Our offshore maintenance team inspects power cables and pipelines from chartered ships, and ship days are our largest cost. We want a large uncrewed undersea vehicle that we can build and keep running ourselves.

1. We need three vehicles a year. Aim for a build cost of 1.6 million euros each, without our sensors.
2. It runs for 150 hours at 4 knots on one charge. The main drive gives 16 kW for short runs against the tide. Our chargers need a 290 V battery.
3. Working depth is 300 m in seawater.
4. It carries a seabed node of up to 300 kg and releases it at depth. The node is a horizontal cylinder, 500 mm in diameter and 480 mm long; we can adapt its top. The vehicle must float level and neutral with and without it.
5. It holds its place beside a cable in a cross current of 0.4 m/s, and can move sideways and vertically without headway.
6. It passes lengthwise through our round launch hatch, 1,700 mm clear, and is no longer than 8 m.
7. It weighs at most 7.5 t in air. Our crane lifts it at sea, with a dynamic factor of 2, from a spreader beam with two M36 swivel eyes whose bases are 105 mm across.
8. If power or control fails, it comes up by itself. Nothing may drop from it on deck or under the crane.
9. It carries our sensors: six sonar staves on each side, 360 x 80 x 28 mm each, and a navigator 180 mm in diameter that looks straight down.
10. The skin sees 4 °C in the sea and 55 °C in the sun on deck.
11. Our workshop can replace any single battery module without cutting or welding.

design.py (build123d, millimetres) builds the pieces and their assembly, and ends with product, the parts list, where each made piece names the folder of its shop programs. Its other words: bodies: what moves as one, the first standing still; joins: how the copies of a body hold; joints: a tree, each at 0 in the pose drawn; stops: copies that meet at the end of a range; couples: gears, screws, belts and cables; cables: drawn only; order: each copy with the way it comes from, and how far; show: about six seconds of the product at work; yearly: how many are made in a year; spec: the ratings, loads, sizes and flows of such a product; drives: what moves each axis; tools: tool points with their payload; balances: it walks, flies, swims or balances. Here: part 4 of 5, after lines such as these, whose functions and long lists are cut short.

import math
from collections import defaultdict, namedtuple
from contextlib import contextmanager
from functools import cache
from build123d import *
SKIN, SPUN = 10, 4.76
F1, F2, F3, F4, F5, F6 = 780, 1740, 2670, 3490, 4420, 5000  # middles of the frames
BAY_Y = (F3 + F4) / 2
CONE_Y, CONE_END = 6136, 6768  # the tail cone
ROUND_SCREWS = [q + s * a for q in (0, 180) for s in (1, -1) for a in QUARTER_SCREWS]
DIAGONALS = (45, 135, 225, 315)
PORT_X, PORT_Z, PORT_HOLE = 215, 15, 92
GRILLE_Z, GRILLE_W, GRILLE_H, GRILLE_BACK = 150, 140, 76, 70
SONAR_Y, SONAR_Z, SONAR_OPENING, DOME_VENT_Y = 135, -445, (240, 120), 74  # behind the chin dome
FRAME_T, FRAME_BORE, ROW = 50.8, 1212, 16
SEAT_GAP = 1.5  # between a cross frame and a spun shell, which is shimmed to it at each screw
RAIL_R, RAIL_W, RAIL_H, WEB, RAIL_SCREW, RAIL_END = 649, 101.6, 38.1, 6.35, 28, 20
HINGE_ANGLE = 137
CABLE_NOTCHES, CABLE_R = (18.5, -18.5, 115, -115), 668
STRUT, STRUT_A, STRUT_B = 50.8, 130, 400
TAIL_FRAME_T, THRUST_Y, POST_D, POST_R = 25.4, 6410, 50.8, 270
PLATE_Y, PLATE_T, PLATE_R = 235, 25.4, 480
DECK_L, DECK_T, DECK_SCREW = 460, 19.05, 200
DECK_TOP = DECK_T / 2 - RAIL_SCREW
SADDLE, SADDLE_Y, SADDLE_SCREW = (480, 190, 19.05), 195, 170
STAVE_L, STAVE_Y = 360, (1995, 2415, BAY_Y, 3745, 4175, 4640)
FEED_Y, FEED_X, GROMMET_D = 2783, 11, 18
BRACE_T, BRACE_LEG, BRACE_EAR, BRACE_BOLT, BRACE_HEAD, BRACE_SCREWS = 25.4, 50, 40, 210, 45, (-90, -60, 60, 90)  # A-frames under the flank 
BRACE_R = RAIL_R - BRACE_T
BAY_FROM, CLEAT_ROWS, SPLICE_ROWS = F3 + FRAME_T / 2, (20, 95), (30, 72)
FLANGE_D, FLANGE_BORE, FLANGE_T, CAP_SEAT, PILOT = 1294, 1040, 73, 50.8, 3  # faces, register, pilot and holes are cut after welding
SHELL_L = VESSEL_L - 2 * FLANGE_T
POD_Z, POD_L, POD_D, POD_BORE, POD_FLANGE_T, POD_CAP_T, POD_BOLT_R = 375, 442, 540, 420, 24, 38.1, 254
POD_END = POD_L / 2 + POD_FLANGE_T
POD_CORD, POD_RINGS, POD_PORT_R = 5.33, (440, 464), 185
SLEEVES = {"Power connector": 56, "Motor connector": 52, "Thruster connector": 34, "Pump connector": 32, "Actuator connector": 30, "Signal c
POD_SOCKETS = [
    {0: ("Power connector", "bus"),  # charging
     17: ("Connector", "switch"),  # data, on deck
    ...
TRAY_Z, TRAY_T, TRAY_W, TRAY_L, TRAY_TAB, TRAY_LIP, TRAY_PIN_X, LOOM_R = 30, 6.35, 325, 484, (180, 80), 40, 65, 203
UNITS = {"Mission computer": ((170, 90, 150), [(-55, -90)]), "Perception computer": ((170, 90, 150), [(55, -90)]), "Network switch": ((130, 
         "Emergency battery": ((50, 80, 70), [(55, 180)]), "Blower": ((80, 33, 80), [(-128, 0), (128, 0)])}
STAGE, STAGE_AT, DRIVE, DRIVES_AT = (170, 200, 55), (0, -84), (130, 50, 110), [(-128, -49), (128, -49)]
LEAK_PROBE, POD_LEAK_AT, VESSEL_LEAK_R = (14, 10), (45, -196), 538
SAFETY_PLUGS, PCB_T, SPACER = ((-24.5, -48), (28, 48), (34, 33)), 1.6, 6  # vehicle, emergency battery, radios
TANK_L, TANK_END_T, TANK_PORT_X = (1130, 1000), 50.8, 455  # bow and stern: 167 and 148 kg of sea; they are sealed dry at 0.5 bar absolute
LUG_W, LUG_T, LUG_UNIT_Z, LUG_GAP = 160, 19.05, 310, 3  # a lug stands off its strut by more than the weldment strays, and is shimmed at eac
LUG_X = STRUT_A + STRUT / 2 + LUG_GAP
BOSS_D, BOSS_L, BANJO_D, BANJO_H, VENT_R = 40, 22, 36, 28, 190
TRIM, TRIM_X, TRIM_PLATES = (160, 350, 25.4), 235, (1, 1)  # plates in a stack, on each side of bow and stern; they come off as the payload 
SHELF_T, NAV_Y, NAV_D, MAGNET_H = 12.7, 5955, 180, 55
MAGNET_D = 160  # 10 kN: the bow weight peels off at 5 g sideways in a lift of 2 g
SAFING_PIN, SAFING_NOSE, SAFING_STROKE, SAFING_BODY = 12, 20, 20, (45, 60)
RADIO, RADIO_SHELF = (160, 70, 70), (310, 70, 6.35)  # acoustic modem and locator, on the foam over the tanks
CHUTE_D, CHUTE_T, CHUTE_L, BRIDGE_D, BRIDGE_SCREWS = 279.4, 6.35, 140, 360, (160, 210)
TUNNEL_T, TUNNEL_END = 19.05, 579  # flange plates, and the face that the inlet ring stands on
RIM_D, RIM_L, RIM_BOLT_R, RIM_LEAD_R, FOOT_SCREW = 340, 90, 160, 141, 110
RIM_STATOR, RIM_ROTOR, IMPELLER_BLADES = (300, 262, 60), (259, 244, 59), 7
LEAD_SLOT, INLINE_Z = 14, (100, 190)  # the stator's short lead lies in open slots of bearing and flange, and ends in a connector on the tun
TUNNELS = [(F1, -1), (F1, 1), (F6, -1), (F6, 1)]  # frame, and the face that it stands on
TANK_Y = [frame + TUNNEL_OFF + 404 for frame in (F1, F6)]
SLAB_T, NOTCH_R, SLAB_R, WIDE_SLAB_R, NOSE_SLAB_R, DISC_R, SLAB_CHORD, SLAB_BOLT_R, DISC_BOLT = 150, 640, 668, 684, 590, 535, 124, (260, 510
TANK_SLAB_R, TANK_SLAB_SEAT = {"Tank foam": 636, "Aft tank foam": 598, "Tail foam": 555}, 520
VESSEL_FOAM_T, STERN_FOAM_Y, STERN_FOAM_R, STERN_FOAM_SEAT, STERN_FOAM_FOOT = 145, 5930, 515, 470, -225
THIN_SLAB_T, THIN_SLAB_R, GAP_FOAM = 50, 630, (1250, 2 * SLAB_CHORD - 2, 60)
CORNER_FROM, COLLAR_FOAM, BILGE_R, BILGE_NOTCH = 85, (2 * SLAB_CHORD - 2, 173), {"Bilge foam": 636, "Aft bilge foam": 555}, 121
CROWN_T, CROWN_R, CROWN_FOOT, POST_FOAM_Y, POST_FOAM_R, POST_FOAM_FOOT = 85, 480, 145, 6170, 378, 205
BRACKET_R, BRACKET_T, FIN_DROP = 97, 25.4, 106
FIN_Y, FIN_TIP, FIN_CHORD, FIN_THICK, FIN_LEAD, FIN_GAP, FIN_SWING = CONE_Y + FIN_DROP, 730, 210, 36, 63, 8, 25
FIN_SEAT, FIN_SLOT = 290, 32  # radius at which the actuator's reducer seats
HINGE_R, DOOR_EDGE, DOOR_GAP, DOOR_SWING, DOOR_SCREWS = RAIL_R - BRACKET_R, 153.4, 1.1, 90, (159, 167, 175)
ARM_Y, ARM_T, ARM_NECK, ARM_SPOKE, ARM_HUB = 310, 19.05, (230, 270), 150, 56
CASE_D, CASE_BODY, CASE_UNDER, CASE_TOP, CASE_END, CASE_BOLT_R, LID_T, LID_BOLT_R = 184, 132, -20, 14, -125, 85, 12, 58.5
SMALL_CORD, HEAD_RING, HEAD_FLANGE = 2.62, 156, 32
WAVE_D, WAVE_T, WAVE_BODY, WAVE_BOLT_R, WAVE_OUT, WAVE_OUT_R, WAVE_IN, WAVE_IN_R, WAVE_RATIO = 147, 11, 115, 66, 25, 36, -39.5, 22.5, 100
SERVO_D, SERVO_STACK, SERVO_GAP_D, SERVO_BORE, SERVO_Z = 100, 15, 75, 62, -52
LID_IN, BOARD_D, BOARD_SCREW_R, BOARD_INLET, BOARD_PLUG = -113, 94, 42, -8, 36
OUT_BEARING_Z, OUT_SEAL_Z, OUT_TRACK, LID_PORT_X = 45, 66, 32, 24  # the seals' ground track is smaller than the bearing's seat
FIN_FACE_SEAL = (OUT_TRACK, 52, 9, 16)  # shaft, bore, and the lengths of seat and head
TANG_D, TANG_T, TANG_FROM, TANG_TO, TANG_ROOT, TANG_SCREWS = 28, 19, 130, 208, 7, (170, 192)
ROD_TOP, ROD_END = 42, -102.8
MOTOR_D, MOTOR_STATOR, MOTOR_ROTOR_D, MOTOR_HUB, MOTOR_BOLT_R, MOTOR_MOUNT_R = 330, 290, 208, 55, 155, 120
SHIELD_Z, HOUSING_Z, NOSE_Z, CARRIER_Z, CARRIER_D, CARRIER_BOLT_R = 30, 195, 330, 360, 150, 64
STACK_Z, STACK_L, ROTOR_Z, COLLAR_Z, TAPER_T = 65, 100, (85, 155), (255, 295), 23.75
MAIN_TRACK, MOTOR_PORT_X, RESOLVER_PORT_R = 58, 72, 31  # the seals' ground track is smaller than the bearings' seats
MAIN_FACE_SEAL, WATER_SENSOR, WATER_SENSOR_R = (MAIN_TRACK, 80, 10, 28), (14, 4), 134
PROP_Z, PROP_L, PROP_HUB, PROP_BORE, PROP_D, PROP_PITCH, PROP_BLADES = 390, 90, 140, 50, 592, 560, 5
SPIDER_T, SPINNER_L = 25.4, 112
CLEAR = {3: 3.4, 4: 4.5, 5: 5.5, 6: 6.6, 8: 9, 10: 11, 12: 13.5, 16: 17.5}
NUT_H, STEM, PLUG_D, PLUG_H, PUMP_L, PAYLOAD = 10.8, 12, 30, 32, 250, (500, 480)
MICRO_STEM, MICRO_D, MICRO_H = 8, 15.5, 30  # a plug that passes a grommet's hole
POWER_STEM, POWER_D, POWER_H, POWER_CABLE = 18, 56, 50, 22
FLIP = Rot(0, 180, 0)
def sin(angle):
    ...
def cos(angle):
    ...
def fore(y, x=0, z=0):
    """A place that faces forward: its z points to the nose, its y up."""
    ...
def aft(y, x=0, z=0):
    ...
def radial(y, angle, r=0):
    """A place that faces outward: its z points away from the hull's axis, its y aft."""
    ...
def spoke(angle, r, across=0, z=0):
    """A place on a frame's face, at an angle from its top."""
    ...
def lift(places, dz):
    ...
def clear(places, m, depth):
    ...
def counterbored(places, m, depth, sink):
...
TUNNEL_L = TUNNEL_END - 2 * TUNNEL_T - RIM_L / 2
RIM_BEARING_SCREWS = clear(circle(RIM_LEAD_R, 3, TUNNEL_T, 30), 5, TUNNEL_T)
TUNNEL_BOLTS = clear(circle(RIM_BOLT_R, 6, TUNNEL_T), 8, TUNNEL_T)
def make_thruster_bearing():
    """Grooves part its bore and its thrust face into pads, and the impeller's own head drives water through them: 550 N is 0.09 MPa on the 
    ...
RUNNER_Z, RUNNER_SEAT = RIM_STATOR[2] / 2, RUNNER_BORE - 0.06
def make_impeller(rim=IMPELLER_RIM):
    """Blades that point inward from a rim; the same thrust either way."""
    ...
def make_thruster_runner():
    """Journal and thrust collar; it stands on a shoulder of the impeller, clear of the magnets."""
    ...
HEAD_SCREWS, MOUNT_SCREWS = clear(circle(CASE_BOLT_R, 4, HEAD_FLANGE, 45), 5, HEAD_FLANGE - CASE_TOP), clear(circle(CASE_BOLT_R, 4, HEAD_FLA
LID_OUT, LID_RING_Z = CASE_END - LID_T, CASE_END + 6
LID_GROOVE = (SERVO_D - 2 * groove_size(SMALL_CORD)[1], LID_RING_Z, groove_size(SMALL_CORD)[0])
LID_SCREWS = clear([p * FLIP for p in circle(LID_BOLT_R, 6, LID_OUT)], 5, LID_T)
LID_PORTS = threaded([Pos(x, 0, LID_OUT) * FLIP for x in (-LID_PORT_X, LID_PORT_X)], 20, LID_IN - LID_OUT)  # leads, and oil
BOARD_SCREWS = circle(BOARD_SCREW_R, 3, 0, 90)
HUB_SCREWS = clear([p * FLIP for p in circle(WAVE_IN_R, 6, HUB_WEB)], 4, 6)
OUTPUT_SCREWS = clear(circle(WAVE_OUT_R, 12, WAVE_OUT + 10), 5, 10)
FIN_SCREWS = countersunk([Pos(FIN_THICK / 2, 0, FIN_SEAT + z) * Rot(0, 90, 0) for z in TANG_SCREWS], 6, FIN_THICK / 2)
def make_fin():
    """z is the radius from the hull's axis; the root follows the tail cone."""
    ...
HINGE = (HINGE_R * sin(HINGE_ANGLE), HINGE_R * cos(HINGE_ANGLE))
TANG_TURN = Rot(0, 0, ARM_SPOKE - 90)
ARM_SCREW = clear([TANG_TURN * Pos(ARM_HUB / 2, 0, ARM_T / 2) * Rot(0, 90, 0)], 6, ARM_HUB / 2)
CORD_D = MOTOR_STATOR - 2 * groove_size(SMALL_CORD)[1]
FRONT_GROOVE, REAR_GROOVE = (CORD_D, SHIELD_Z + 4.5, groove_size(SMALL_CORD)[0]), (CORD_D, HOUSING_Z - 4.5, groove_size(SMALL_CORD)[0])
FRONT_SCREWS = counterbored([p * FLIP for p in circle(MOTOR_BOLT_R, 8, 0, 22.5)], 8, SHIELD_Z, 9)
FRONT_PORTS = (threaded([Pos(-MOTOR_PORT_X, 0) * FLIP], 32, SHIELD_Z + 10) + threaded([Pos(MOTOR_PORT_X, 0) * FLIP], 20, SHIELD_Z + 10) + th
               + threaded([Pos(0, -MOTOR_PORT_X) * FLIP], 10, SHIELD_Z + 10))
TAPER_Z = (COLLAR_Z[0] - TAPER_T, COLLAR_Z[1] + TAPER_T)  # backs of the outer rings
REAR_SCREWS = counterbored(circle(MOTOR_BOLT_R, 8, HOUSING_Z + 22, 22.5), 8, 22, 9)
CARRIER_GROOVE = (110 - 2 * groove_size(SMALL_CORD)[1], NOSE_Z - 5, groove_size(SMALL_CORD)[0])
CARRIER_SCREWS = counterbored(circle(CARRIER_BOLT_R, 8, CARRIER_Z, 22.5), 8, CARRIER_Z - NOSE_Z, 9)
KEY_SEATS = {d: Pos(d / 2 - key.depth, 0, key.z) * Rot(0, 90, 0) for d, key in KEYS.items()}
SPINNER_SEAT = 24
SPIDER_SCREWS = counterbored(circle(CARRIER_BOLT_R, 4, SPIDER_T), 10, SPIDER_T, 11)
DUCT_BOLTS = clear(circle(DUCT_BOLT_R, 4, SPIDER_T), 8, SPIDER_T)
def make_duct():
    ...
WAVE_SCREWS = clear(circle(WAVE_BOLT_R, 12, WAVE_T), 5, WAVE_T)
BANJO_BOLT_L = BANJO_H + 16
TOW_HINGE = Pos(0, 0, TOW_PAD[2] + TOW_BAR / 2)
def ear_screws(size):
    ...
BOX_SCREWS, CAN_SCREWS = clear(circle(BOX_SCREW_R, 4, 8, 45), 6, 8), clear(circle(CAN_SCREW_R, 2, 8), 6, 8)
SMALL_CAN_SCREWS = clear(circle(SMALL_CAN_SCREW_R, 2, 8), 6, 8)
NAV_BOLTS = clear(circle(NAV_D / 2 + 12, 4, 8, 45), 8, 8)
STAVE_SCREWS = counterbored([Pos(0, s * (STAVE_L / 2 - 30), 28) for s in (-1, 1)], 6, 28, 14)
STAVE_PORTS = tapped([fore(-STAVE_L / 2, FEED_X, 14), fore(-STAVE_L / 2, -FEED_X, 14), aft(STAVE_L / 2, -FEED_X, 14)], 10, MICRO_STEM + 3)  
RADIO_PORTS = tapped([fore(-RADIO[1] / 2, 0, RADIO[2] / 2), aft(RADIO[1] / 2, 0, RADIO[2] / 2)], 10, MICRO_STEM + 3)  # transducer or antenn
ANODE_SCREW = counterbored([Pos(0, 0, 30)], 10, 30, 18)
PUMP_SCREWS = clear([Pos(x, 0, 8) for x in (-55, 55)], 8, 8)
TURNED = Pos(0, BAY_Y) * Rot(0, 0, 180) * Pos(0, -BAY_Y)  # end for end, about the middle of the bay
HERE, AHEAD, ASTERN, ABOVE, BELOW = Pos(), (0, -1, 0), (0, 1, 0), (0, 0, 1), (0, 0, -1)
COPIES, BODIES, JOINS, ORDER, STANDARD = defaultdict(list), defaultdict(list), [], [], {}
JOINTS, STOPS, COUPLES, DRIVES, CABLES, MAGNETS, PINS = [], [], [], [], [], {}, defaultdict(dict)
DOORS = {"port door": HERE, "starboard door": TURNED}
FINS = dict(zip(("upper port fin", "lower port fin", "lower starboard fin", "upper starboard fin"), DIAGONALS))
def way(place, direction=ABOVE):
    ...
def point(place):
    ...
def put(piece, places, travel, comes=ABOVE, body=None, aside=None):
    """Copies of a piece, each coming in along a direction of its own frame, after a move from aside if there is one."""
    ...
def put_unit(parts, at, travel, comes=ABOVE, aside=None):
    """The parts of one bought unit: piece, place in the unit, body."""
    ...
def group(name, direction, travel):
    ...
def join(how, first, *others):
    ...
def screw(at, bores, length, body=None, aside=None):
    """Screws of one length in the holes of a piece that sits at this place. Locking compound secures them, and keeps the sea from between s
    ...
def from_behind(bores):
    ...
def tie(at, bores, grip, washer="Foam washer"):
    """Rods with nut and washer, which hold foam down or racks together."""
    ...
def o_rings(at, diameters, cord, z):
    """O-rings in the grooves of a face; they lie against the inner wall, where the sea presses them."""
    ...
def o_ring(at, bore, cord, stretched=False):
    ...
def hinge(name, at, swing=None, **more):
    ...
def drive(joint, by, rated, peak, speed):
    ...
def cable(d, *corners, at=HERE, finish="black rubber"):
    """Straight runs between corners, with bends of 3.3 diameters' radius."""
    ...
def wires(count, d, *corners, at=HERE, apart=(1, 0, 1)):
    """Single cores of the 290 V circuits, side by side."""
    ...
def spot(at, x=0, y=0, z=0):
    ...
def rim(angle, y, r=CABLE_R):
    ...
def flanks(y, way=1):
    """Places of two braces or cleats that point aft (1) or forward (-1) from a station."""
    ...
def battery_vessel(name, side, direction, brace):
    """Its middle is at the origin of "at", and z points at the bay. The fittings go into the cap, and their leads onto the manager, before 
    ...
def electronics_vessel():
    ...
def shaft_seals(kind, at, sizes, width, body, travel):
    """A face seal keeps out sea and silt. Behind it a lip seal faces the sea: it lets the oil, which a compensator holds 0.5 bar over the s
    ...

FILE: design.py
def actuator(name, at, clocked, rated_speed, fittings):
    """The output shaft is turned by "clocked" against the case."""
    rotor, out = name + " rotor", at * clocked
    with group(name + " actuator", way(at), 190):
        case = put("Actuator case", at, 200)
        stator = put("Servo stator", at * Pos(0, 0, SERVO_Z - SERVO_STACK), 90, BELOW)
        reducer = put_unit([("Reducer housing", HERE, None), ("Reducer output", clocked, name), ("Reducer input", HERE, rotor)], at, 70)
        screw(at, WAVE_SCREWS, 20)
        with group(name + " rotor", way(at, BELOW), 110):
            hub = put("Rotor hub", at, 50, body=rotor)
            magnets = put("Servo rotor", at * Pos(0, 0, SERVO_Z - SERVO_STACK - 2), 30, BELOW, rotor)
        screw(at, HUB_SCREWS, 10, rotor)
        with group(name + " shaft", way(at), 140):
            shaft, rod = put("Output shaft", out, 250, body=name), put("Encoder rod", at, 30, BELOW, name)
            join("glue", rod, shaft, put("Encoder magnet", at * Pos(0, 0, ROD_END), 10, BELOW, name))
        screw(out, OUTPUT_SCREWS, 16, name)
        inner, outer = put_unit([("Bearing 6007 inner ring", HERE, name), ("Bearing 6007 outer ring", HERE, None)], at * Pos(0, 0, OUT_BEARING_Z), 170)
        o_rings(at, [HEAD_RING], SMALL_CORD, CASE_TOP)
        head = put("Actuator head", at, 210)
        screw(at, HEAD_SCREWS, 30)
        seals, bellows = shaft_seals("Fin", at * Pos(0, 0, OUT_SEAL_Z), FIN_FACE_SEAL, 7, name, 150)
        board = at * Pos(0, 0, LID_IN + SPACER)
        with group(name + " lid", way(at, BELOW), 40):
            put("Actuator lid", at, 40)
            o_ring(at * Pos(0, 0, LID_RING_Z), LID_GROOVE[0], SMALL_CORD, True)
            for fitting, b in zip(fittings, LID_PORTS):
                put(fitting, at * b.at, 20)
            put("Spacer", [at * p for p in lift(BOARD_SCREWS, LID_IN)], 10)
            put("Driver board", board, 20)
            screw(board, clear(lift(BOARD_SCREWS, PCB_T), 3, PCB_T), 14)
        screw(at, LID_SCREWS, 20)
    screw(at, MOUNT_SCREWS, 65)
    join("glue", case, stator)
    join("glue", hub, magnets)
    join("press", shaft, [inner], bellows)
    join("press", head, seals, [outer])  # the outer ring is a J7 push fit with room to float, and its balls keep it in place
    cable(4, (40, 0, SERVO_Z - SERVO_STACK - 6), (40, 0, -85), (BOARD_PLUG, 0, LID_IN + SPACER + PCB_T), at=at, finish="red rubber")  # phases and Hall sensors
    cable(3, (-LID_PORT_X, 0, LID_OUT + STEM), (BOARD_INLET - 8, 0, LID_IN + SPACER), at=at, finish="red rubber")  # 48 V and CAN
    hinge(rotor, at)
    COUPLES.append({"follows": rotor, "drive": name, "ratio": -WAVE_RATIO, "between": [reducer[2], reducer[1]], "unit": True})
    drive(name, stator + magnets, 137, 333, rated_speed)


def door_drive(name, side):
    """Actuator and pivot of a door, each with an arm; they slide in along the hinge rail."""
    def on_hinge(y):
        return side * fore(y) * Pos(*HINGE)

    upright = Rot(0, 0, 180 - HINGE_ANGLE)
    at, pivot = on_hinge(DRIVE_SEAT) * upright, on_hinge(DOOR_BRACKETS[1] + BRACKET_T / 2) * upright
    arms = [on_hinge(BAY_Y + s * ARM_Y + ARM_T / 2) for s in (-1, 1)]
    for arm in sorted(arms, key=lambda p: p.position.Y):
        driven = arm is arms[0]
        with group(name + (" drive" if driven else " pivot"), ASTERN, 2400):
            if driven:
                put("Door bracket", at * Pos(0, 0, CASE_UNDER - BRACKET_T), 40)
                actuator(name, at, upright.inverse() * TANG_TURN, 10, ("Actuator connector", "Hose nipple"))
            else:
                join("press", put("Pivot bracket", pivot, 40), put("Pivot bush", pivot * Pos(0, 0, BRACKET_T), 35))
                put("Pivot pin", arm * Pos(0, 0, ARM_T / 2 + TANG_SCREWS[0]) * TANG_TURN * Rot(180, 0, 0), 90, BELOW, name)
            put("Door arm", arm, 60, ABOVE if driven else BELOW, name)
            screw(arm, ARM_SCREW, 35, name)
    hinge(name, at, [0, DOOR_SWING])


def payload_deck():
    at = Pos(0, BAY_Y, DECK_TOP - DECK_T)
    with group("deck", ASTERN, 2300):
        put("Payload deck", at, 40)
        magnet = put("Payload magnet", at * FLIP, 20)
        screw(at, DECK_HOLES[:4], 35)
        for p in DECK_ANODES:
            anode(at * p)
        put("Payload saddle", [at * fore(y + SADDLE[2] / 2) for y in (-SADDLE_Y, SADDLE_Y)], 20, (0, -1, 0))
        screw(at, SADDLE_BOLTS, 40)
        for side in (HERE, TURNED):
            small_compensator(side * at * DECK_CAN)
            for piece, bores, comes in (("Bay foam", BAY_FOAM_HOLES, ABOVE), ("Deck foam", DECK_FOAM_HOLES, BELOW)):
                put(piece, side * Pos(0, BAY_Y), 40, comes)
                tie(side * Pos(0, BAY_Y), bores, bores[0].depth)
    return magnet, at * Pos(0, 0, -MAGNET_H)


def small_compensator(at):
    put("Small compensator", at, 40)
    screw(at, SMALL_CAN_SCREWS, 20)


def anode(at):
    put("Anode", at, 20)
    screw(at, ANODE_SCREW, 30)


def lead_end(tunnel):
    """The half of a tunnel along which its motor's lead leaves."""
    return tunnel_at(*tunnel) * (FLIP if tunnel[0] == F6 else HERE)


def thruster(name, tunnel):
    at, pipes = tunnel_at(*tunnel), []
    with group(name, (0, tunnel[1], 0), 100):
        housing, stator = put("Thruster housing", at, 100), put("Thruster stator", at * Pos(0, 0, -RIM_STATOR[2] / 2), 90)
        with group(name + " impeller", way(at), 100):
            impeller, magnets = put("Impeller", at, 100, body=name), put("Thruster rotor", at * Pos(0, 0, -RIM_ROTOR[2] / 2), 90, body=name)
            runners = put("Thruster runner", [end * Pos(0, 0, RUNNER_Z) for end in (at, at * FLIP)], 20, body=name)
        for k, end in enumerate((at, at * FLIP)):
            flange = end * Pos(0, 0, RIM_L / 2)
            with group(f"{name} half {k + 1}", way(end), 40):
                pipes.append(put("Tunnel tube", flange * Pos(0, 0, TUNNEL_T + TUNNEL_L / 2), 40))
                join("weld", pipes[k], put("Tunnel flange", flange, 40, BELOW), put("Tunnel foot", end * Pos(0, 0, TUNNEL_END - TUNNEL_T), 40))
                put("Thruster bearing", end * Pos(0, 0, RIM_STATOR[2] / 2), 30, BELOW)
                screw(flange, RIM_BEARING_SCREWS, 30, aside=(100, 0, 0))
            screw(flange, TUNNEL_BOLTS, 35, aside=(100, 0, 0))
        stern = tunnel[0] == F6
        join("glue", pipes[stern], put("Line connector", lead_end(tunnel), 40, ASTERN))
        for pipe, end in zip(pipes, (at, at * FLIP) * stern):
            for k in range(1, 4):
                sides = (180,) if k == 3 and pipe is pipes[stern] else (0, 180)  # the connector takes the place of one block
                join("glue", pipe, put("Collar foam", [end * spoke(a, 0, 0, TUNNEL_END - TUNNEL_T - 3 - k * VESSEL_FOAM_T) for a in sides], 90, ASTERN))
    join("glue", housing, stator)
    join("glue", impeller, magnets, runners)
    hinge(name, at)
    drive(name, stator + magnets, 16, 32, 9000)


def cross_module(frame, name, struts, foams):
    """A cross frame with its two tunnels, its struts, and the foam on its fore and aft faces."""
    faces = [fore(frame - FRAME_T / 2), aft(frame + FRAME_T / 2)]
    shims = under_screws(NOSE_SCREWS if frame == F1 else AFT_SCREWS[:len(ROUND_SCREWS)], SEAT_GAP)
    at = faces[frame == F6] * Pos(0, 0, -FRAME_T)
    cross = put("Cross frame", at, 60)
    if frame == F6:  # the stern is the heavier end
        for piece, windows in (("Hub foam", [HERE]), ("Window foam", RAIL_WINDOWS), ("Diagonal foam", DIAGONAL_WINDOWS)):
            join("glue", cross, put(piece, lift([at * p for p in windows], (FRAME_T - THIN_SLAB_T) / 2), 60))
    put("Shell shim", shims, 10)
    for k, face in enumerate((-1, 1)):
        thruster(f"{name} thruster {k + 1}", (frame, face))
        screw(faces[1 - k], clear([spoke(a, FOOT_R, x) for a in (45, 225) for x in (-FOOT_SCREW, FOOT_SCREW)], 10, FRAME_T), 70)
    for piece, spots in struts:
        y = frame + FRAME_T / 2 if spots is UPRIGHT else PLATE_Y
        put(piece, [Pos(x, y, z) for x, z in spots], 100, ASTERN if spots is UPRIGHT else AHEAD)
        screw(faces[spots is SIDEWAYS], clear([Pos(x, z) for x, z in spots], 16, FRAME_T), 80)
    for face, layers in zip(faces, foams):
        sides, height = [face * spoke(a, 0) for a in (45, 225)], 0
        for piece in layers:
            slabs = put(piece, lift(sides, height), 900)
            height += THIN_SLAB_T if piece == "Thin foam" else SLAB_T
        if piece == "Solid foam":
            join("glue", slabs[:1], put("Gap foam", sides[0] * Pos(0, SLAB_CHORD - GAP_FOAM[1] / 2, height - GAP_FOAM[2]), 70))
        for side in sides:
            tie(side, slab_bolts(height), height)


def radio_at(y):
    return Pos(0, y, TANK_SLAB_SEAT + RADIO_SHELF[2])


def ballast_tank(name, y, side, shell, radio, slabs, bilges):
    """Side is 1 where the pump is to port."""
    at, length = fore(y) * Rot(0, 90 * side, 0), TANK_L[TANK_Y.index(y)]
    lugs = [at * turn * Rot(0, 0, down) * Pos(0, 0, LUG_X) for turn in (HERE, FLIP) for down in (180, 0)]
    ends, bosses = [at * turn * Pos(0, 0, length / 2) for turn in (HERE, FLIP)], lift([at * p for p in seats(TANK_PORTS)], BOSS_PROUD)
    with group(name + " tank", ASTERN, 900):
        pipe = put(shell, at, 100)
        join("weld", pipe, put("Tank end", ends, 60), put("Tank lug", lugs, 50, ASTERN), put("Tank boss", bosses, 30))
        put("Screw plug", [end * TANK_VENT[0].at for end in ends], 20)
        quarters, corners = [fore(y) * Rot(0, s * 90, 0) * Rot(roll, 0, 0) for roll in (180, 0) for s in (1, -1)], {}
        for k in range(-3, 4):
            corners[k] = put("Corner foam", [q * Pos(0, 0, (k * (1 if n in (1, 2) else -1) - 0.5) * VESSEL_FOAM_T) for n, q in enumerate(quarters)], 30, (sin(45), cos(45), 0))
            join("glue", pipe, corners[k])
        for n, (piece, along) in enumerate(zip(bilges, (-1, 1))):
            middle = y + along * (CORNER_FROM + CORNER_TO) / 2
            for k, facing in ((2, fore), (-2, aft)):
                join("glue", [corners[k][1 - n]], put(piece, facing(middle) * Pos(0, 0, (CORNER_FROM - CORNER_TO) / 2), 30, (0, -1, 0)))
    for lug in lugs:
        put("Lug shim", [lug * b.at for b in from_behind(LUG_BOLTS)], 50, ASTERN)
        screw(lug, LUG_BOLTS, 50)
    pump, valve = [lug * Pos(0, LUG_UNIT_Z, LUG_T) for lug in lugs[::2]]
    drive(name, put_unit([("Pump case", HERE, None), ("Pump rotor", HERE, name)], pump, 18, aside=(0, 160, 0)), 4, 8, 9000)
    hinge(name, pump)
    put("Flood valve", valve, 18, aside=(0, 160, 0))
    for unit in (pump, valve):
        screw(unit, PUMP_SCREWS, 25)
    elbows = [Pos(s * TANK_PORT_X, y, BANJO_H / 2 - LUG_UNIT_Z) * FLIP * Rot(0, 0, 90 - 90 * s) for s in (1, -1)]
    put("Banjo elbow", elbows, 45, (-1, 0, 0))
    put("Banjo bolt", lift(elbows, BANJO_H), BANJO_BOLT_L + 5)
    for piece, along in zip(slabs, (-SLAB_T, 0, SLAB_T)):
        slab = fore(y + along + SLAB_T / 2)
        put(piece, slab, 250, ASTERN)
        if not along:
            put("Radio shelf", Pos(0, y, TANK_SLAB_SEAT), 20)
        tie(slab * Pos(0, 0 if along else RADIO_SHELF[2]), TANK_SLAB_BOLTS, TANK_SLAB_SEAT - STRUT_TOP + 10)
    put(radio, radio_at(y), 20)
    screw(radio_at(y), ear_screws(RADIO), 10)
    put("Micro connector", [radio_at(y) * b.at for b in RADIO_PORTS], 15)
    cable(6, *[(x * side, y - back, -LUG_UNIT_Z) for x, back in ((230, 47), (230, 73), (186, 77), (184, 125), (-184, 125), (-186, 77), (-230, 73), (-230, 35))])


def drop_release(name, y):
    """Magnet and timer, on the lower struts. The weight is hung in last, from outside."""
    shelf = Pos(0, y, STRUT - STRUT_TOP)
    with group(name + " release", ABOVE, 80):
        put("Release shelf", shelf, 20)
        MAGNETS[y] = put("Drop magnet", shelf * FLIP, 20)
        screw(shelf, DROP_SHELF_HOLES[4:8], 30)
        put("Release timer", shelf * TIMER_AT, 20)
        screw(shelf * TIMER_AT, ear_screws(TIMER), 16)
    screw(shelf, DROP_SHELF_HOLES[:4], 35)
    edge, side = SLAB_T + 50, TIMER_AT.position.Y + TIMER[1] / 2
    cable(5, (0, side, SHELF_T + 25), (0, edge, SHELF_T + 25), (0, edge, -25), (0, MAGNET_D / 2, -25), at=shelf)


def drop_chute(name, y, plates):
    flange = Pos(0, y, -STRUT_TOP) * FLIP
    chute = flange * Pos(0, 0, SHELF_T + CHUTE_L / 2)
    bosses = lift([chute * p for p in seats(CHUTE_PORTS)], BOSS_L - CHUTE_T)
    with group(name + " chute", BELOW, 40):
        top = put("Chute flange", flange, 20)
        join("weld", put("Drop chute", chute, 20), top, put("Chute boss", bosses, 20))
        for end, boss in zip(("fore", "aft"), bosses):
            joint = f"{name} {end} safing pin"
            bolt, pin = put_unit([("Safing bolt", HERE, None), ("Safing pin", HERE, joint)], boss, 45)
            JOINTS.append({"name": joint, "type": "slide", "on": "hull", "moves": joint, "at": point(boss), "axis": way(boss), "range": [0, SAFING_STROKE], "holds_by": "load"})
            STOPS.extend({"joint": joint, "at": stop, "between": [pin, bolt]} for stop in (0, SAFING_STROKE))
            PINS[y][pin] = way(boss, (0, 0, SAFING_STROKE))
    screw(flange, CHUTE_BOLTS, 35)
    for k in range(plates):
        stacks = [flange * Pos(x, 0, SHELF_T + k * TRIM[2]) for x in (-TRIM_X, TRIM_X)]
        put("Trim plate", stacks, 30)
    for stack in stacks:
        screw(stack, TRIM_HOLES, 10 * math.ceil((SHELF_T + plates * TRIM[2]) / 10))


def junction_box(at):
    put("Junction box", at, 100)
    screw(at, BOX_SCREWS, 20)


def sensor_head():
    at = fore(PLATE_Y)
    with group("sensor head", AHEAD, 220):
        put("Sensor plate", at, 40)
        for port, insert in zip(PORTS, ("Camera", "Lamp")):
            foot, front = at * port, at * port * Pos(0, 0, PORT_L)
            housing = put("Port housing", foot, 40)
            screw(foot, PORT_FEET, 25)
            put("Connector", foot * FLIP, 40)
            join("glue", housing, put(insert, front * Pos(0, 0, -60), 80))  # silicone clocks it and takes its heat
            o_rings(foot, [PORT_RING], SMALL_CORD, PORT_L)
            put("Port dome", front, 20)
            put("Port bezel", front, 50)
            screw(front, BEZEL_SCREWS, 12)
            cable(4, (0, 0, STEM), (0, 0, PORT_L - 60), at=foot)
        for piece, spot, size in (("Water probe", PROBE_AT, PROBE), ("Chin sonar", SONAR_AT, SONAR)):
            put(piece, at * spot, 40)
            screw(at * spot, ear_screws(size), 16)
        put("Grille", GRILLE_AT, 40)
        screw(GRILLE_AT, GRILLE_SCREWS, 20)
        junction_box(aft(PLATE_Y))
        small_compensator(at * NOSE_CAN * FLIP)
        put("Foam disc", aft(PLATE_Y), 160)
        tie(aft(PLATE_Y), DISC_BOLTS, SLAB_T)
    screw(at, PLATE_HOLES[:4], 55)


def bow_module():
    with group("bow module", AHEAD, 1000):
        cross_module(F1, "bow", [("Bow strut", UPRIGHT), ("Nose strut", SIDEWAYS)], [["Nose foam"] * 2, ["Wide foam"] * 2])
        drop_release("bow", TANK_Y[0])
        ballast_tank("forward pump", TANK_Y[0], 1, "Bow tank tube", "Acoustic modem", ["Tank foam"] * 3, ["Bilge foam"] * 2)
        drop_chute("bow", TANK_Y[0], TRIM_PLATES[0])
        sensor_head()


MOTOR = aft(THRUST_Y)

def main_motor():
    at, body = MOTOR, "propeller"
    with group("main motor", ASTERN, 100):
        shield = put("Rear shield", at, 100)
        cup = put("Taper bearing cup", at * Pos(0, 0, TAPER_Z[0]), 110)
        with group("main shaft", ASTERN, 330):
            shaft = put("Main shaft", at, 100, body=body)
            cones = put("Taper bearing cone", at * Pos(0, 0, TAPER_Z[0]), 250, BELOW, body) + put("Taper bearing cone", at * Pos(0, 0, TAPER_Z[1]) * FLIP, 200, BELOW, body)
        put("Taper bearing cup", at * Pos(0, 0, TAPER_Z[1]) * FLIP, 190, BELOW)
        put("Bearing shim", at * Pos(0, 0, TAPER_Z[1]), 170)
        with group("seal carrier", ASTERN, 170):
            carrier = put("Seal carrier", at, 50)
            o_ring(at * Pos(0, 0, CARRIER_GROOVE[1]), CARRIER_GROOVE[0], SMALL_CORD, True)
        screw(at, CARRIER_SCREWS, 35)
        seals, bellows = shaft_seals("Main", at * Pos(0, 0, CARRIER_Z - 18), MAIN_FACE_SEAL, 8, body, 150)
        for piece, d in (("Rotor key", MOTOR_HUB), ("Propeller key", PROP_BORE)):
            put(piece, at * KEY_SEATS[d], 12, body=body)
        with group("main rotor", AHEAD, 170):
            hub, magnets = put("Rotor carrier", at, 120, body=body), put("Main rotor", at * Pos(0, 0, STACK_Z), 120, BELOW, body)
        o_ring(at * Pos(0, 0, REAR_GROOVE[1]), CORD_D, SMALL_CORD, True)
        with group("main stator", AHEAD, 200):
            housing, stator = put("Motor housing", at, 200), put("Main stator", at * Pos(0, 0, STACK_Z), 170)
        screw(at, REAR_SCREWS, 25)
        inner, outer = put_unit([("Bearing 6210 inner ring", HERE, body), ("Bearing 6210 outer ring", HERE, None)], at * Pos(0, 0, 44), 60, BELOW)
        join("glue", shaft, hub, put("Resolver rotor", at * Pos(0, 0, 16), 25, BELOW, body))
        with group("front shield", AHEAD, 70):
            front = put("Front shield", at, 80)
            join("glue", front, put("Resolver stator", at * Pos(0, 0, 16), 60), put("Water sensor", at * Pos(0, -WATER_SENSOR_R, SHIELD_Z + 10), 40))
            o_ring(at * Pos(0, 0, FRONT_GROOVE[1]), CORD_D, SMALL_CORD, True)
            for fitting, b in zip(("Motor connector", "Hose nipple", "Signal connector", "Micro connector"), FRONT_PORTS):
                put(fitting, at * b.at, 25)
        screw(at, FRONT_SCREWS, 35)
    join("press", shaft, cones, [inner], bellows)
    join("press", shield, cup)
    join("press", front, [outer])  # a J7 push fit with room to float, so that the taper bearings alone take the thrust
    join("press", carrier, seals)
    join("glue", hub, magnets)
    join("glue", housing, stator)
    wires(3, 8, (-MOTOR_PORT_X, 0, POWER_STEM), (-MOTOR_PORT_X, 0, 56), (-MOTOR_ROTOR_D / 2 - 2, 0, 56), at=at, apart=(0, 1.1, 0))
    cable(3, (0, RESOLVER_PORT_R, STEM), (0, RESOLVER_PORT_R, 36), (0, 15, 32), at=at, finish="red rubber")
    cable(3, (0, WATER_SENSOR[0] / 2 - WATER_SENSOR_R, SHIELD_Z + 12), (0, -MOTOR_PORT_X - 25, SHIELD_Z + 12), (0, -MOTOR_PORT_X, SHIELD_Z + 24), (0, -MOTOR_PORT_X, MICRO_STEM), at=at, finish="red rubber")
    hinge(body, at)
    drive(body, stator + magnets, 305, 600, 3000)


def stern_module():
    with group("stern module", ASTERN, 800):
        cross_module(F6, "stern", [("Tail strut", UPRIGHT)], [["Wide foam", "Solid foam", "Solid foam"], ["Wide foam", "Tunnel foam", "Thin foam"]])
        drop_release("stern", TANK_Y[1])
        ballast_tank("aft pump", TANK_Y[1], -1, "Tank tube", "Locator", ["Tank foam", "Aft tank foam", "Tail foam"], ["Bilge foam", "Aft bilge foam"])
        drop_chute("stern", TANK_Y[1], TRIM_PLATES[1])
        shelf = Pos(0, NAV_Y, STRUT - STRUT_TOP)
        with group("navigator", ASTERN, 320):
            put("Navigator shelf", shelf, 20)
            put("Navigator", shelf * Pos(0, 0, SHELF_T), 170)
            screw(shelf * Pos(0, 0, SHELF_T), NAV_BOLTS, 20)
        screw(shelf, NAV_SHELF_HOLES[:4], 40)
        slab = fore(STERN_FOAM_Y + SLAB_T / 2)
        foam = put("Stern foam", slab, 280, BELOW)
        tie(slab, STERN_FOAM_BOLTS, STERN_FOAM_SEAT - STRUT_TOP + 10)
        join("glue", foam, put("Crown foam", slab * Pos(0, 0, -CROWN_T), 120, BELOW))
        tail, thrust = fore(CONE_Y), fore(THRUST_Y)
        with group("tail", ASTERN, 200):
            put("Tail frame", tail, 60)
            posts = put("Motor post", [aft(CONE_Y) * p for p in POSTS], 40)
            screw(tail, TAIL_HOLES[4:8], 55)
            put("Fin bracket", [radial(FIN_Y, a, BRACKET_SEAT) for a in DIAGONALS], 40, ASTERN)
            screw(tail, BRACKET_BOLTS, 45)
            junction_box(tail * Pos(0, 0, TAIL_FRAME_T))
            for can in COMPENSATORS:
                put("Oil compensator", tail * can, 40)
                screw(tail * can, CAN_SCREWS, 20)
            for p in TAIL_ANODES:
                anode(tail * p)
            for k, post in enumerate(posts):
                join("glue", [post], put("Post foam", aft(POST_FOAM_Y) * spoke(90 - 90 * k, 0), 230))
            with group("thrust frame", ASTERN, 60):
                put("Thrust frame", thrust, 60)
                main_motor()
                screw(thrust, MOTOR_BOLTS, 45)
            screw(thrust, from_behind(THRUST_HOLES[:4]), 55)
        screw(tail, from_behind(TAIL_HOLES[:4]), 55)


RAIL_PLACES = {name: [radial(0, a, RAIL_R) for a in ((0,) if "top" in name else (180,) if "keel" in name else (90, -90))] for name in RAILS}
RAIL_PLACES["hinge_rail"] = [side * radial(0, HINGE_ANGLE, RAIL_R) for side in (HERE, TURNED)]
SWITCH, TOW_EYE = [radial(0, 0, RAIL_R) * at for at in (ARMING_AT, TOW_AT)]


def lay_rails(*names):
    for name in names:
        put(name.replace("_", " ").capitalize(), RAIL_PLACES[name], 60)


def bolt_rails(stations, rails=tuple(RAILS)):
    """Screws through the rails into what stands at these stations."""
    for name in rails:
        for at in RAIL_PLACES[name]:
            bores = [b for b in RAILS[name][2] if b.d in (12, CLEAR[12]) and any(abs((at * b.at).position.Y - y) < 1 for y in stations)]
            if bores:
                screw(at, bores, 25 if "flank" in name else 60)


def frame():
    cleats, splice = flanks(BAY_FROM), radial(BAY_FROM, 0, BRACE_R)
    battery_vessel("forward battery", HERE, ABOVE, "Bow brace")
    lay_rails("bow_top_rail", "bow_keel", "bow_flank_rail", "hinge_rail")
    bolt_rails([F2, F3])
    put("Keel bridge", radial(TANK_Y[0], 180, RAIL_R - RAIL_H), 60, BELOW)
    lay_rails("fore_keel")
    bolt_rails(BRIDGE_Y, ["fore_keel", "bow_keel"])
    put("Rail cleat", cleats, 20, ASTERN)
    for cleat in cleats:
        screw(cleat, BRACE_BOLTS, 75)
    put("Rail splice", splice, 20, BELOW)
    bolt_rails(SPLICE_Y[:1])
    lay_rails("top_rail", "flank_rail")
    bolt_rails([*CLEAT_Y[:2], SPLICE_Y[1]])
    release = payload_deck()
    for at in RAIL_PLACES["flank_rail"]:
        screw(at, [b for b in RAILS["flank_rail"][2] if b.d == CLEAR[10] and (at * b.at).position.Z < 0], 25)
    electronics_vessel()
    bolt_rails(POD_HANGERS, ["top_rail"])
    for name, side in DOORS.items():
        door_drive(name, side)
    bolt_rails([*DOOR_BRACKETS, *[2 * BAY_Y - y for y in DOOR_BRACKETS]], ["hinge_rail"])
    put("Rail cleat", [TURNED * cleat for cleat in cleats], 20, BELOW)
    put("Rail splice", TURNED * splice, 60, AHEAD)
    bolt_rails([*CLEAT_Y[2:], SPLICE_Y[2]])
    battery_vessel("aft battery", TURNED, ASTERN, "Stern brace")
    for cleat in cleats:
        screw(TURNED * cleat, BRACE_BOLTS, 75)
    lay_rails("aft_top_rail", "aft_keel", "aft_flank_rail")
    bolt_rails([SPLICE_Y[3], F4, F5])
    switch = put("Arming switch", SWITCH, 30)
    screw(SWITCH, ear_screws(ARMING), 12)
    join("magnet", switch, put("Stop key", SWITCH * Pos(0, 0, ARMING[2]), 30))
    bow_module()
    stern_module()
    bolt_rails([F1, F6])
    for face in (fore(F1 - FRAME_T / 2), aft(F6 + FRAME_T / 2)):
        screw(face, clear(on_flanks(BRACE_SCREWS, 0), 12, FRAME_T), 70)
    put_unit([("Tow pad", HERE, None), ("Tow ring", TOW_HINGE, "tow ring")], TOW_EYE, 30)
    screw(TOW_EYE, TOW_SCREWS, 25)
    hinge("tow ring", TOW_EYE * TOW_HINGE * Rot(0, 90, 0), [0, 180], slack=True)
    for at in RAIL_PLACES["flank_rail"]:
        put("Grommet", at * FEED_AT, 45)
        for y in STAVE_Y:
            put("Hub stave" if y == BAY_Y else "Sonar stave", at * Pos(0, y, WEB), 40)
            screw(at * Pos(0, y, WEB), STAVE_SCREWS, 20)
        put("Micro connector", [at * Pos(0, BAY_Y, WEB) * b.at for b in STAVE_PORTS], 15)
    join("magnet", release[0], put("Payload", release[1], 700, BELOW))


def skin():
    for name, p in PANELS.items():
        copies = {"bow_panel": [HERE], "bow_mouth_panel": [HERE], "belly_panel": [FLIP], "belly_mouth_panel": [FLIP], "bay_top_panel": [HERE],
                  "bay_side_panel": DOORS.values(), "door": DOORS.values()}.get(name, [HERE, FLIP])
        for at, door in zip(copies, DOORS):
            body = door if name == "door" else None
            put(name.replace("_", " ").capitalize(), at, 120, rim((p.a0 + p.a1) / 2, 0, 1), body)
            screw(at, skin_screws(p.rows, p.screws), 25, body)
    with group("nose", AHEAD, 800):
        join("glue", put("Nose", HERE, 100), put("Chin dome", HERE, 300, AHEAD))
    screw(HERE, NOSE_SCREWS, 20)
    put("Lower aft shell", HERE, 720, BELOW)
    with group("upper aft shell", ABOVE, 720):
        put("Upper aft shell", HERE, 100)
        put("Mast grommet", MAST_FOOT[1], 15)
        with group("mast", ABOVE, 50):
            mast = put("Mast", HERE, 100)
            join("glue", mast, put("Antenna", ANTENNA_AT, 120, BELOW))
            join("press", mast, put("Threaded insert", lift(seats(MAST_SEATS), -1.5), 20))  # knurled and melted in
        screw(HERE, from_behind([b._replace(depth=SPUN) for b in MAST_HOLES[:2]]), 16)
    screw(HERE, AFT_SCREWS, 20)
    for tunnel, piece in zip(TUNNELS, ("Nose inlet", "Bow inlet", "Stern inlet", "Tail inlet")):
        for end in (HERE, FLIP):
            at = tunnel_at(*tunnel) * end * Pos(0, 0, TUNNEL_END)
            put(piece, at, 150)
            screw(at, inlet_screws(tunnel), 35)
    with group("blade", ABOVE, 50):
        join("glue", put("Blade", HERE, 100), put("Strobe", STROBE_AT, 60))
    screw(HERE, BLADE_SCREWS, 35)
    for piece, y in zip(("Bow weight", "Drop weight"), TANK_Y):
        join("magnet", MAGNETS[y], put(piece, Pos(0, y, STRUT - STRUT_TOP - MAGNET_H), 300, BELOW))
        ORDER[-1]["aside"] = PINS[y]


def tail():
    for name, angle in FINS.items():
        actuator(name, radial(FIN_Y, angle, FIN_SEAT), HERE, 20, ("Oil connector", "Screw plug"))
    put("Tail cone", HERE, 800, ASTERN)
    screw(HERE, CONE_HOLES, 20)
    spider = MOTOR * Pos(0, 0, CARRIER_Z)
    with group("duct", ASTERN, 140):
        put("Duct spider", spider, 40)
        put("Duct", spider * Pos(0, 0, SPIDER_T), 40)
        screw(spider, from_behind(DUCT_BOLTS), 50)
    screw(spider, SPIDER_SCREWS, 30)
    spinner = MOTOR * Pos(0, 0, PROP_Z + PROP_L)
    put("Propeller", MOTOR * Pos(0, 0, PROP_Z), 160, body="propeller")
    put("Spinner", spinner, 80, body="propeller")
    put("Lock washer", spinner * Pos(0, 0, SPINNER_SEAT), SPINNER_L, body="propeller")
    screw(spinner, counterbored([Pos(0, 0, SPINNER_L)], 16, SPINNER_L, SPINNER_L - SPINNER_SEAT - 3), 60, "propeller")
    for name, angle in FINS.items():
        at = radial(FIN_Y, angle)
        put("Fin", at, 130, body=name)
        screw(at, FIN_SCREWS, 25, name)
        hinge(name, at * Pos(0, 0, FIN_SEAT), [-FIN_SWING, FIN_SWING])


def harness():
    """Power runs low and data high, in channels of the foam and notches of the frames."""
    gap, thick = 2 * BAY_Y - FEED_Y, BAY_Y - POD_END - POD_CAP_T - 32  # where thin and thick cables leave their plugs
    power, oil = dict(finish="orange rubber"), dict(finish="blue rubber")

    def port(angle, y=FEED_Y, out=None):
        """On the side of a plug's sleeve, or so far out from its middle."""
        out = out or SLEEVES[POD_SOCKETS[y > BAY_Y][angle][0]] / 2
        return (POD_PORT_R + out) * sin(angle), y, POD_Z + (POD_PORT_R + out) * cos(angle)

    def lead(tunnel, *corners):
        """To a thruster's connector, by corners that are given across the tunnel and by their station."""
        end, turn = lead_end(tunnel), INLINE_Z[1] + 55
        return *[spot(end, x, abs(y - end.position.Y), turn) for x, y in corners], spot(end, 0, RIM_LEAD_R, turn), spot(end, 0, RIM_LEAD_R, INLINE_Z[1])

    def radio(y, k, out=0):
        return spot(radio_at(y) * RADIO_PORTS[k].at, z=MICRO_H + out)

    high, low, data = CABLE_NOTCHES[2] - 1.5, CABLE_NOTCHES[2] + 1.5, CABLE_NOTCHES[0]
    shoulder, slim, before, behind = F6 + 300, 654, F1 + 385, F6 + 385  # over the foam of the last frame, and between the foam and each tank
    feed, link = [aft((F2 + F3 + SHELL_L) / 2 + CAP_SEAT) * CAP_PORTS[fitting].at for fitting in ("Power connector", "Signal connector")]
    plug, nipple = [fore(DRIVE_SEAT) * Pos(*HINGE) * Rot(0, 0, 180 - HINGE_ANGLE) * b.at for b in LID_PORTS]
    for at in DOORS.values():  # each battery: power and data; each door: 48 V and CAN, and oil from its compensator
        cable(POWER_CABLE, port(76, thick), port(76, thick, 200), spot(feed, POWER_D / 2 * cos(30), POWER_D / 2 * sin(30), 35), at=at, **power)
        cable(8, port(107), port(107, out=110), spot(link, SLEEVES["Signal connector"] / 2, 0, 22), at=at)
        x, y, z = spot(TURNED * plug, z=PLUG_H)
        cable(10, port(-107), port(-107, FEED_Y - 8, 110), (-550, FEED_Y, -100), (-550, FEED_Y, -325), (-550, y - 50, -325), (x, y - 50, z), (x, y, z), at=at)
        (x, y, z), can = spot(nipple, z=PLUG_H), DECK_CAN.position
        cable(8, (can.X, BAY_Y + can.Y + SMALL_CAN_D / 2, 20), (can.X, y + 50, 20), (266, y + 50, -200), (266, y + 50, -330), (x, y + 50, z), (x, y, z), at=at, **oil)
    # forward: nose, modem and blade, flank arrays, thrusters, pump and release
    cable(10, port(31), port(31, out=70), rim(data, FEED_Y), rim(data, F1 - 40), rim(data, 600, 630), rim(data, 423, 600), (20, 423, 240), (20, 300, 240), (20, 300, 98))
    cable(8, port(-17), port(-17, out=60), rim(-data, FEED_Y), rim(-data, 1610), (-110, 1590, 630), radio(TANK_Y[0], 1, 70), radio(TANK_Y[0], 1))
    x, y, z = radio(TANK_Y[0], 0, 35)  # the loop lets the blade be laid aside
    cable(5, (0, BLADE_CABLE_Y, STROBE_AT.position.Z), (0, BLADE_CABLE_Y, z), (140, BLADE_CABLE_Y, z), (140, y, z), (x, y, z), radio(TANK_Y[0], 0))
    for s, rail_at in zip((1, -1), RAIL_PLACES["flank_rail"]):
        hole, plug_at = rail_at * FEED_AT, rail_at * Pos(0, BAY_Y, WEB) * STAVE_PORTS[0].at
        cable(8, port(s * 45), port(s * 45, out=130), (s * 600, FEED_Y + 18, 250), spot(hole, z=-55), spot(hole, z=28), spot(plug_at, z=MICRO_H + 30), spot(plug_at, z=MICRO_H))
        for a, b in zip(STAVE_Y, STAVE_Y[1:]):
            cable(6, (-FEED_X, a + STAVE_L / 2 + MICRO_H * (a == BAY_Y), WEB + 14), (-FEED_X, b - STAVE_L / 2 - MICRO_H * (b == BAY_Y), WEB + 14), at=rail_at)

    def down(angle, to, y=FEED_Y):
        """From a plug to a low notch of the frames."""
        s, inward = math.copysign(1, angle), math.copysign(20, y - BAY_Y)
        return port(angle, y), port(angle, y, 120), (s * (650 - 1.4 * abs(angle)), y + inward, 100), rim(s * to, y + inward)

    cable(12, *down(-59, high), rim(-high, F1 - 40), rim(-high, 600, 630), rim(-high, 421, 600), (-480, 421, -40), *lead(TUNNELS[0], (150, 421)), **power)
    cable(12, *down(59, high), rim(high, before), *lead(TUNNELS[1], (110, before)), **power)
    cable(10, *down(93, low), rim(low, TANK_Y[0] + 68), (290, TANK_Y[0] + 68, -LUG_UNIT_Z), (260, TANK_Y[0] + 47, -LUG_UNIT_Z), **power)
    timer = TIMER_AT.position.Y + TIMER[1] / 2
    cable(8, *down(-93, low), rim(-low, TANK_Y[0] + 68), *[(x, TANK_Y[0] + back, z) for x, back, z in ((-450, 70, -250), (-184, 72, -250), (-182, 128, -250), (-40, 128, -250), (-40, 128, -302))])
    # aft: thrusters, main motor, pump, tail, locator and mast, arming switch and payload release
    cable(12, *down(59, high, gap), rim(high, F5 + 60), rim(133, F5 + 70), rim(135, F5 + 177), *lead(TUNNELS[2], (95, F5 + 177)), **power)
    cable(12, *down(-59, high, gap), rim(-high, F6 + 40), rim(-high, shoulder, slim), rim(-high, behind, slim - 4), *lead(TUNNELS[3], (480, behind), (105, behind)), **power)
    y = 2 * BAY_Y - thick
    cable(POWER_CABLE, port(76, y), port(76, y, 200), rim(low, y), rim(low, F6 + 40), rim(low, shoulder + 30, slim), rim(BILGE_NOTCH, 5410, 642), rim(BILGE_NOTCH, 5700, 590), rim(BILGE_NOTCH, 5850, 540),
          rim(BILGE_NOTCH, 6035, 460), (175, 6065, 0), (175, 6235, 0), (MOTOR_PORT_X, 6305, 0), (MOTOR_PORT_X, THRUST_Y - POWER_H, 0), **power)
    cable(10, *down(-93, low, gap), rim(-low, F6 + 40), rim(-low, shoulder, slim), rim(-BILGE_NOTCH, 5400, 640), rim(-BILGE_NOTCH, TANK_Y[1] - 68, 615), (-290, TANK_Y[1] - 68, -LUG_UNIT_Z),
          (-260, TANK_Y[1] - 47, -LUG_UNIT_Z), **power)
    box = CONE_Y - TAIL_FRAME_T - 45
    for d, angle, lane, x, across in ((14, -17, 1.5 - data, -92, 9), (10, -31, -1.5 - data, -108, -9)):  # the tail's power and its signals
        cable(d, port(angle, gap), port(angle, gap, 60), rim(lane, gap), rim(lane, F6 + 40), rim(lane, shoulder + 35, slim), rim(lane / 2, behind, slim - 4), (x, 5460, 555), (x, 5700, 555), (across, 5830, 535),
              (across, 5950, 490), (across, 6015, 485), (across, 6100, 410), (45 + across, 6100, 320), (45 + across, 6100, 150), (28 + across, box + 15, math.sqrt((BOX_D / 2) ** 2 - (28 + across) ** 2)))
    x, y, z = radio(TANK_Y[1], 1, 35)
    cable(8, port(17, gap), port(17, gap, 60), rim(data, gap), rim(data, F6 + 40), rim(data, shoulder + 35, slim), rim(data / 2, behind, slim - 4), (100, 5470, z), (100, y, z), (x, y, z), radio(TANK_Y[1], 1))
    foot, (x, y, z) = MAST_FOOT[1] * Pos(0, 0, -45), radio(TANK_Y[1], 0)  # the antenna's lead lies in two loose turns, which pay out as the shell is lifted
    turns = [(x, y, z + 36 - 4 * k) for k, (x, y) in enumerate([(65, 5520), (65, 5410), (-65, 5410), (-65, 5520), (65, 5520), (65, 5410), (-65, 5410), (-65, 5480), (0, 5480)])]
    cable(5, spot(ANTENNA_AT), spot(foot, z=55), spot(foot), *turns, radio(TANK_Y[1], 0, 20), (x, y, z))
    x, y, z = spot(SWITCH, z=15)
    cable(8, port(31, gap), port(31, gap, 115), (150, gap - 80, 632), (x, y + 110, z), (x, y + ARMING[0] / 2, z))
    under = DECK_TOP - DECK_T - 22
    cable(6, port(93, gap), port(93, gap, 80), (260, gap, under), (260, y, under), (MAGNET_D / 2, y, under))
    # from the junction boxes and compensators
    for s in (1, -1):
        cable(6, (s * BOX_D / 2, PLATE_Y + 40, PORT_Z), (s * PORT_X, PLATE_Y + 40, PORT_Z), (s * PORT_X, PLATE_Y - PLATE_T + PLUG_H, PORT_Z))
    for (x, z), end in zip(PLATE_CABLES, (GRILLE_Z + PROBE[1] / 2, SONAR_Z + SONAR[1] / 2)):
        cable(6, (x, PLATE_Y + 40, math.copysign(BOX_D / 2, z)), (x, PLATE_Y + 40, z), (x, PLATE_Y - 60, z), (x, PLATE_Y - 60, end))
    can = NOSE_CAN.position
    cable(8, *[tuple(v) for v in (can - can.normalized() * SMALL_CAN_D / 2, can.normalized() * BOX_D / 2)], at=fore(PLATE_Y + 50), **oil)
    base = CONE_Y - TAIL_FRAME_T
    for a in DIAGONALS:
        cable(10, (-LID_PORT_X, base, 50), (-LID_PORT_X, FIN_Y, 50), (-LID_PORT_X, FIN_Y, FIN_SEAT + LID_OUT - PLUG_H), at=radial(0, a))
    cable(6, (0, base, RESOLVER_PORT_R), (0, THRUST_Y - PLUG_H, RESOLVER_PORT_R))
    cable(5, (0, base, -MOTOR_PORT_X), (0, THRUST_Y - MICRO_H, -MOTOR_PORT_X))
    cable(8, (0, box, -BOX_D / 2), (0, box, -255), (0, NAV_Y, -255), (0, NAV_Y, STRUT - STRUT_TOP + SHELF_T + 65))
    cable(8, (-60, box, -80), (-60, box, -270), (-40, TANK_Y[1] + 230, -270), (-40, TANK_Y[1] + 180, -320), (-40, TANK_Y[1] + timer, -320))
    cable(8, (370 - CAN_D / 2, box, 130), (130, box, 130), (71, box, 71), **oil)
    cable(8, (CAN_D / 2 - 370, box, 130), (-175, box, 130), (-175, box, 0), (-175, 6320, 0), (-MOTOR_PORT_X, 6320, 0), (-MOTOR_PORT_X, THRUST_Y - PLUG_H, 0), **oil)

def pod_wiring():
    """Inside the electronics vessel. Each lead goes round the wall to the loom of its unit, and along that to a terminal of its own. The leads of the aft cap are long enough to lay it beside the tube."""
    pod, red, orange, taken = Pos(0, BAY_Y, POD_Z), dict(finish="red rubber"), dict(finish="orange rubber"), defaultdict(int)
    face, stage, drives = POD_END + POD_CAP_T, POD_END - STAGE[2], POD_END - DRIVE[2]
    signals, battery, radios = [spot(SAFETY_PLACE, *plug, PCB_T) for plug in SAFETY_PLUGS]
    (size, ((switch_x, switch_y),)) = UNITS["Network switch"]
    looms = {"switch": (-44, -1.2), "safety": (55, -1.5), "reserve": (38, 1.5), "converter": (150, 2.5), "inverter": (150, 2.5), "drive": (104, 0)}  # angle of the first lead, and step

    def terminal(unit, side=1, end=-1):
        """The angle of the next free lane in a unit's loom, and the way from it to the unit."""
        side = side if unit in ("converter", "inverter", "drive") else 1
        k, taken[unit, side] = taken[unit, side], taken[unit, side] + 1
        angle = side * (looms[unit][0] + k * looms[unit][1])
        x, _, z = rim(angle, 0, LOOM_R)
        if unit == "switch":
            return angle, [(x, switch_y, z), (switch_x - size[1] / 2, switch_y, z)]
        if unit in ("safety", "reserve"):
            px, py, pz = Vector(signals) + (3 * k - 12, 0, 0) if unit == "safety" else Vector(radios) + (3 * k, 0, 0)
            return angle, [(x, py, z), (px, py, z), (px, py, pz)]
        y = end * drives if unit == "drive" else stage if unit == "inverter" else -stage
        return angle, [rim(angle, 0.7 * y, LOOM_R), rim(angle, 0.7 * y, 140), rim(angle, y, 140)]

    def round_wall(start, stop, y):
        count = math.ceil(abs(stop - start) / 18) if abs(stop - start) > 9 else 0
        return [rim(stop + (start - stop) * k / count, y, LOOM_R) for k in reversed(range(count))] or [rim(stop, 0.8 * y, LOOM_R)]

    for end, sockets in zip((-1, 1), POD_SOCKETS):
        for n, (angle, (fitting, *units)) in enumerate(sockets.items()):
            (x, _, z), s = rim(angle, 0, POD_PORT_R), 1 if angle > 0 else -1
            for unit in units:
                if unit in ("bus", "phases"):  # batteries and charging to the bus, the motor to the inverter
                    over = [(x, end * 90, z)] if angle else [(x, end * 212, z), (s * 182, end * 212, 60), (s * 182, end * 90, 60)]
                    wires(*((3, 8) if unit == "phases" else (2, 10)), (x, end * (face - POWER_STEM), z), *over, (s * 178, end * 90, -45), (s * 60, end * 90, -45), (s * 60, end * stage, -45), at=pod)
                elif unit == "drive":
                    cable(7, (x, end * (face - STEM), z), (x, end * 200, z), (s * 172, end * 108, 85), (s * 172, end * 108, -10), (s * 120, end * 108, -10), (s * 120, end * drives, -10), at=pod, **orange)
                else:
                    (lane, run), y = terminal(unit, s), end * (222 - 3 * n)
                    heavy = unit == "converter"
                    cable(4 + heavy * (3 if fitting == "Actuator connector" else 1), (x, end * (face - STEM), z), (x, y, z), *round_wall(angle, lane, y), *run, at=pod, **(orange if heavy and fitting == "Pump connector" else red))
        for s in (-1, 1):  # the bus to each thruster drive
            cable(6, (s * 85, end * stage, -125), (s * 85, end * 110, -125), (s * 128, end * 110, -95), (s * 128, end * drives, -95), at=pod, **orange)
        (x, z), way_up = POD_LEAK_AT, TRAY_WAY[0].at.position
        cable(3, (-end * x, end * (POD_END - LEAK_PROBE[1]), z), (-end * x, way_up.Y, z), (way_up.X + 2 * end, way_up.Y, -130), (way_up.X + 2 * end, way_up.Y, 70), (*signals[:2], 70), signals, at=pod, **red)
    # CAN from the switch to the inverter, the four thruster drives and the converter; 24 V to the switch and the safety board; CAN to that board
    links = [(("switch",), to) for to in (("inverter", -1), *[("drive", s, end) for s in (-1, 1) for end in (-1, 1)], ("converter", -1))]
    for n, (a, b) in enumerate(links + [(("converter", -1), ("switch",)), (("converter", 1), ("safety",)), (("switch",), ("safety",))]):
        (start, back), (stop, run), y = terminal(*a), terminal(*b), 60 + 2 * n
        cable(4, *back[::-1], rim(start, y, LOOM_R), *round_wall(start, stop, y), *run, at=pod, **red)
    wires(2, 10, (0, -stage, -140), (0, stage, -140), at=pod)
    for s in (-1, 1):  # 24 V to the computers, and from them to the blowers
        cable(6, (s * 30, -stage, -15), (s * 30, -60, -15), (s * 175, -60, -15), (s * 175, -60, 80), (s * 100, -60, 80), at=pod, **red)
        cable(3, (s * 100, -20, 50), (s * 111.5, -20, 50), at=pod, **red)
    cable(6, (-55, -5, 90), (-55, 40, 90), at=pod, **red)  # Ethernet of both computers
    cable(6, (16, -5, 145), (16, 70, 145), (-10, 70, 145), at=pod, **red)
    for (x, y, z), to in ((signals, -5), (battery, 155)):
        cable(3, (x, y, z), (x, y, 60), (x, to, 60), at=pod, **red)


frame()
skin()
tail()
harness()
pod_wiring()


def copies(piece, shape):
    return [p * shape for p in COPIES[piece]]


if __name__ == "__main__":
    assembly = Compound(children=[
        *copies("Nose", make_nose()),  # Nose
        *copies("Upper aft shell", make_upper_aft_shell()),  # Upper aft shell
        *copies("Lower aft shell", make_lower_aft_shell()),  # Lower aft shell
        *copies("Tail cone", make_tail_cone()),  # Tail cone
        *copies("Bow panel", make_bow_panel()),  # Bow panel
        *copies("Bow mouth panel", make_bow_mouth_panel()),  # Bow mouth panel
        *copies("Belly panel", make_belly_panel()),  # Belly panel
        *copies("Belly mouth panel", make_belly_mouth_panel()),  # Belly mouth panel
        *copies("Aft panel", make_aft_panel()),  # Aft panel
        *copies("Aft mouth panel", make_aft_mouth_panel()),  # Aft mouth panel
        *copies("Bay top panel", make_bay_top_panel()),  # Bay top panel
        *copies("Bay side panel", make_bay_side_panel()),  # Bay side panel
        *copies("Door", make_door()),  # Door
        *copies("Bow window", make_bow_window()),  # Bow window
        *copies("Aft window", make_aft_window()),  # Aft window
        *copies("Chin dome", make_chin_dome()),  # Chin dome
        *copies("Blade", make_blade()),  # Blade
        *copies("Mast", make_mast()),  # Mast
        *copies("Grille", make_grille()),  # Grille
        *copies("Impeller", make_impeller()),  # Impeller
        *copies("Port dome", make_port_dome()),  # Port dome
        *copies("Nose inlet", make_nose_inlet()),  # Nose inlet
        *copies("Bow inlet", make_body_inlet()),  # Bow inlet
        *copies("Thruster bearing", make_thruster_bearing()),  # Thruster bearing
        *copies("Thruster runner", make_thruster_runner()),  # Thruster runner
        *copies("Stern inlet", make_body_inlet()),  # Stern inlet
        *copies("Tail inlet", make_tail_inlet()),  # Tail inlet
        *copies("Fin", make_fin()),  # Fin
        *copies("Duct", make_duct()),  # Duct
        *copies("Tunnel foam", make_tunnel_foam()),  # Tunnel foam
        *copies("Wide foam", make_wide_foam()),  # Wide foam
        *copies("Solid foam", make_solid_foam()),  # Solid foam
        *copies("Hub foam", make_hub_foam()),  # Hub foam
        *copies("Window foam", make_window_foam()),  # Window foam
        *copies("Diagonal foam", make_diagonal_foam()),  # Diagonal foam
        *copies("Gap foam", make_gap_foam()),  # Gap foam
        *copies("Nose foam", make_nose_foam()),  # Nose foam
        *copies("Vessel foam", make_vessel_foam()),  # Vessel foam
        *copies("Foam disc", make_foam_disc()),  # Foam disc
        *copies("Tank foam", make_tank_foam()),  # Tank foam
        *copies("Aft tank foam", make_aft_tank_foam()),  # Aft tank foam
        *copies("Tail foam", make_tail_foam()),  # Tail foam
        *copies("Stern foam", make_stern_foam()),  # Stern foam
        *copies("Thin foam", make_thin_foam()),  # Thin foam
        *copies("Bay foam", make_bay_foam()),  # Bay foam
        *copies("Deck foam", make_deck_foam()),  # Deck foam
        *copies("Crown foam", make_crown_foam()),  # Crown foam
        *copies("Dome foam", make_dome_foam()),  # Dome foam
        *copies("Corner foam", make_corner_foam()),  # Corner foam
        *copies("Bilge foam", make_bilge_foam()),  # Bilge foam
        *copies("Aft bilge foam", make_aft_bilge_foam()),  # Aft bilge foam
        *copies("Collar foam", make_collar_foam()),  # Collar foam
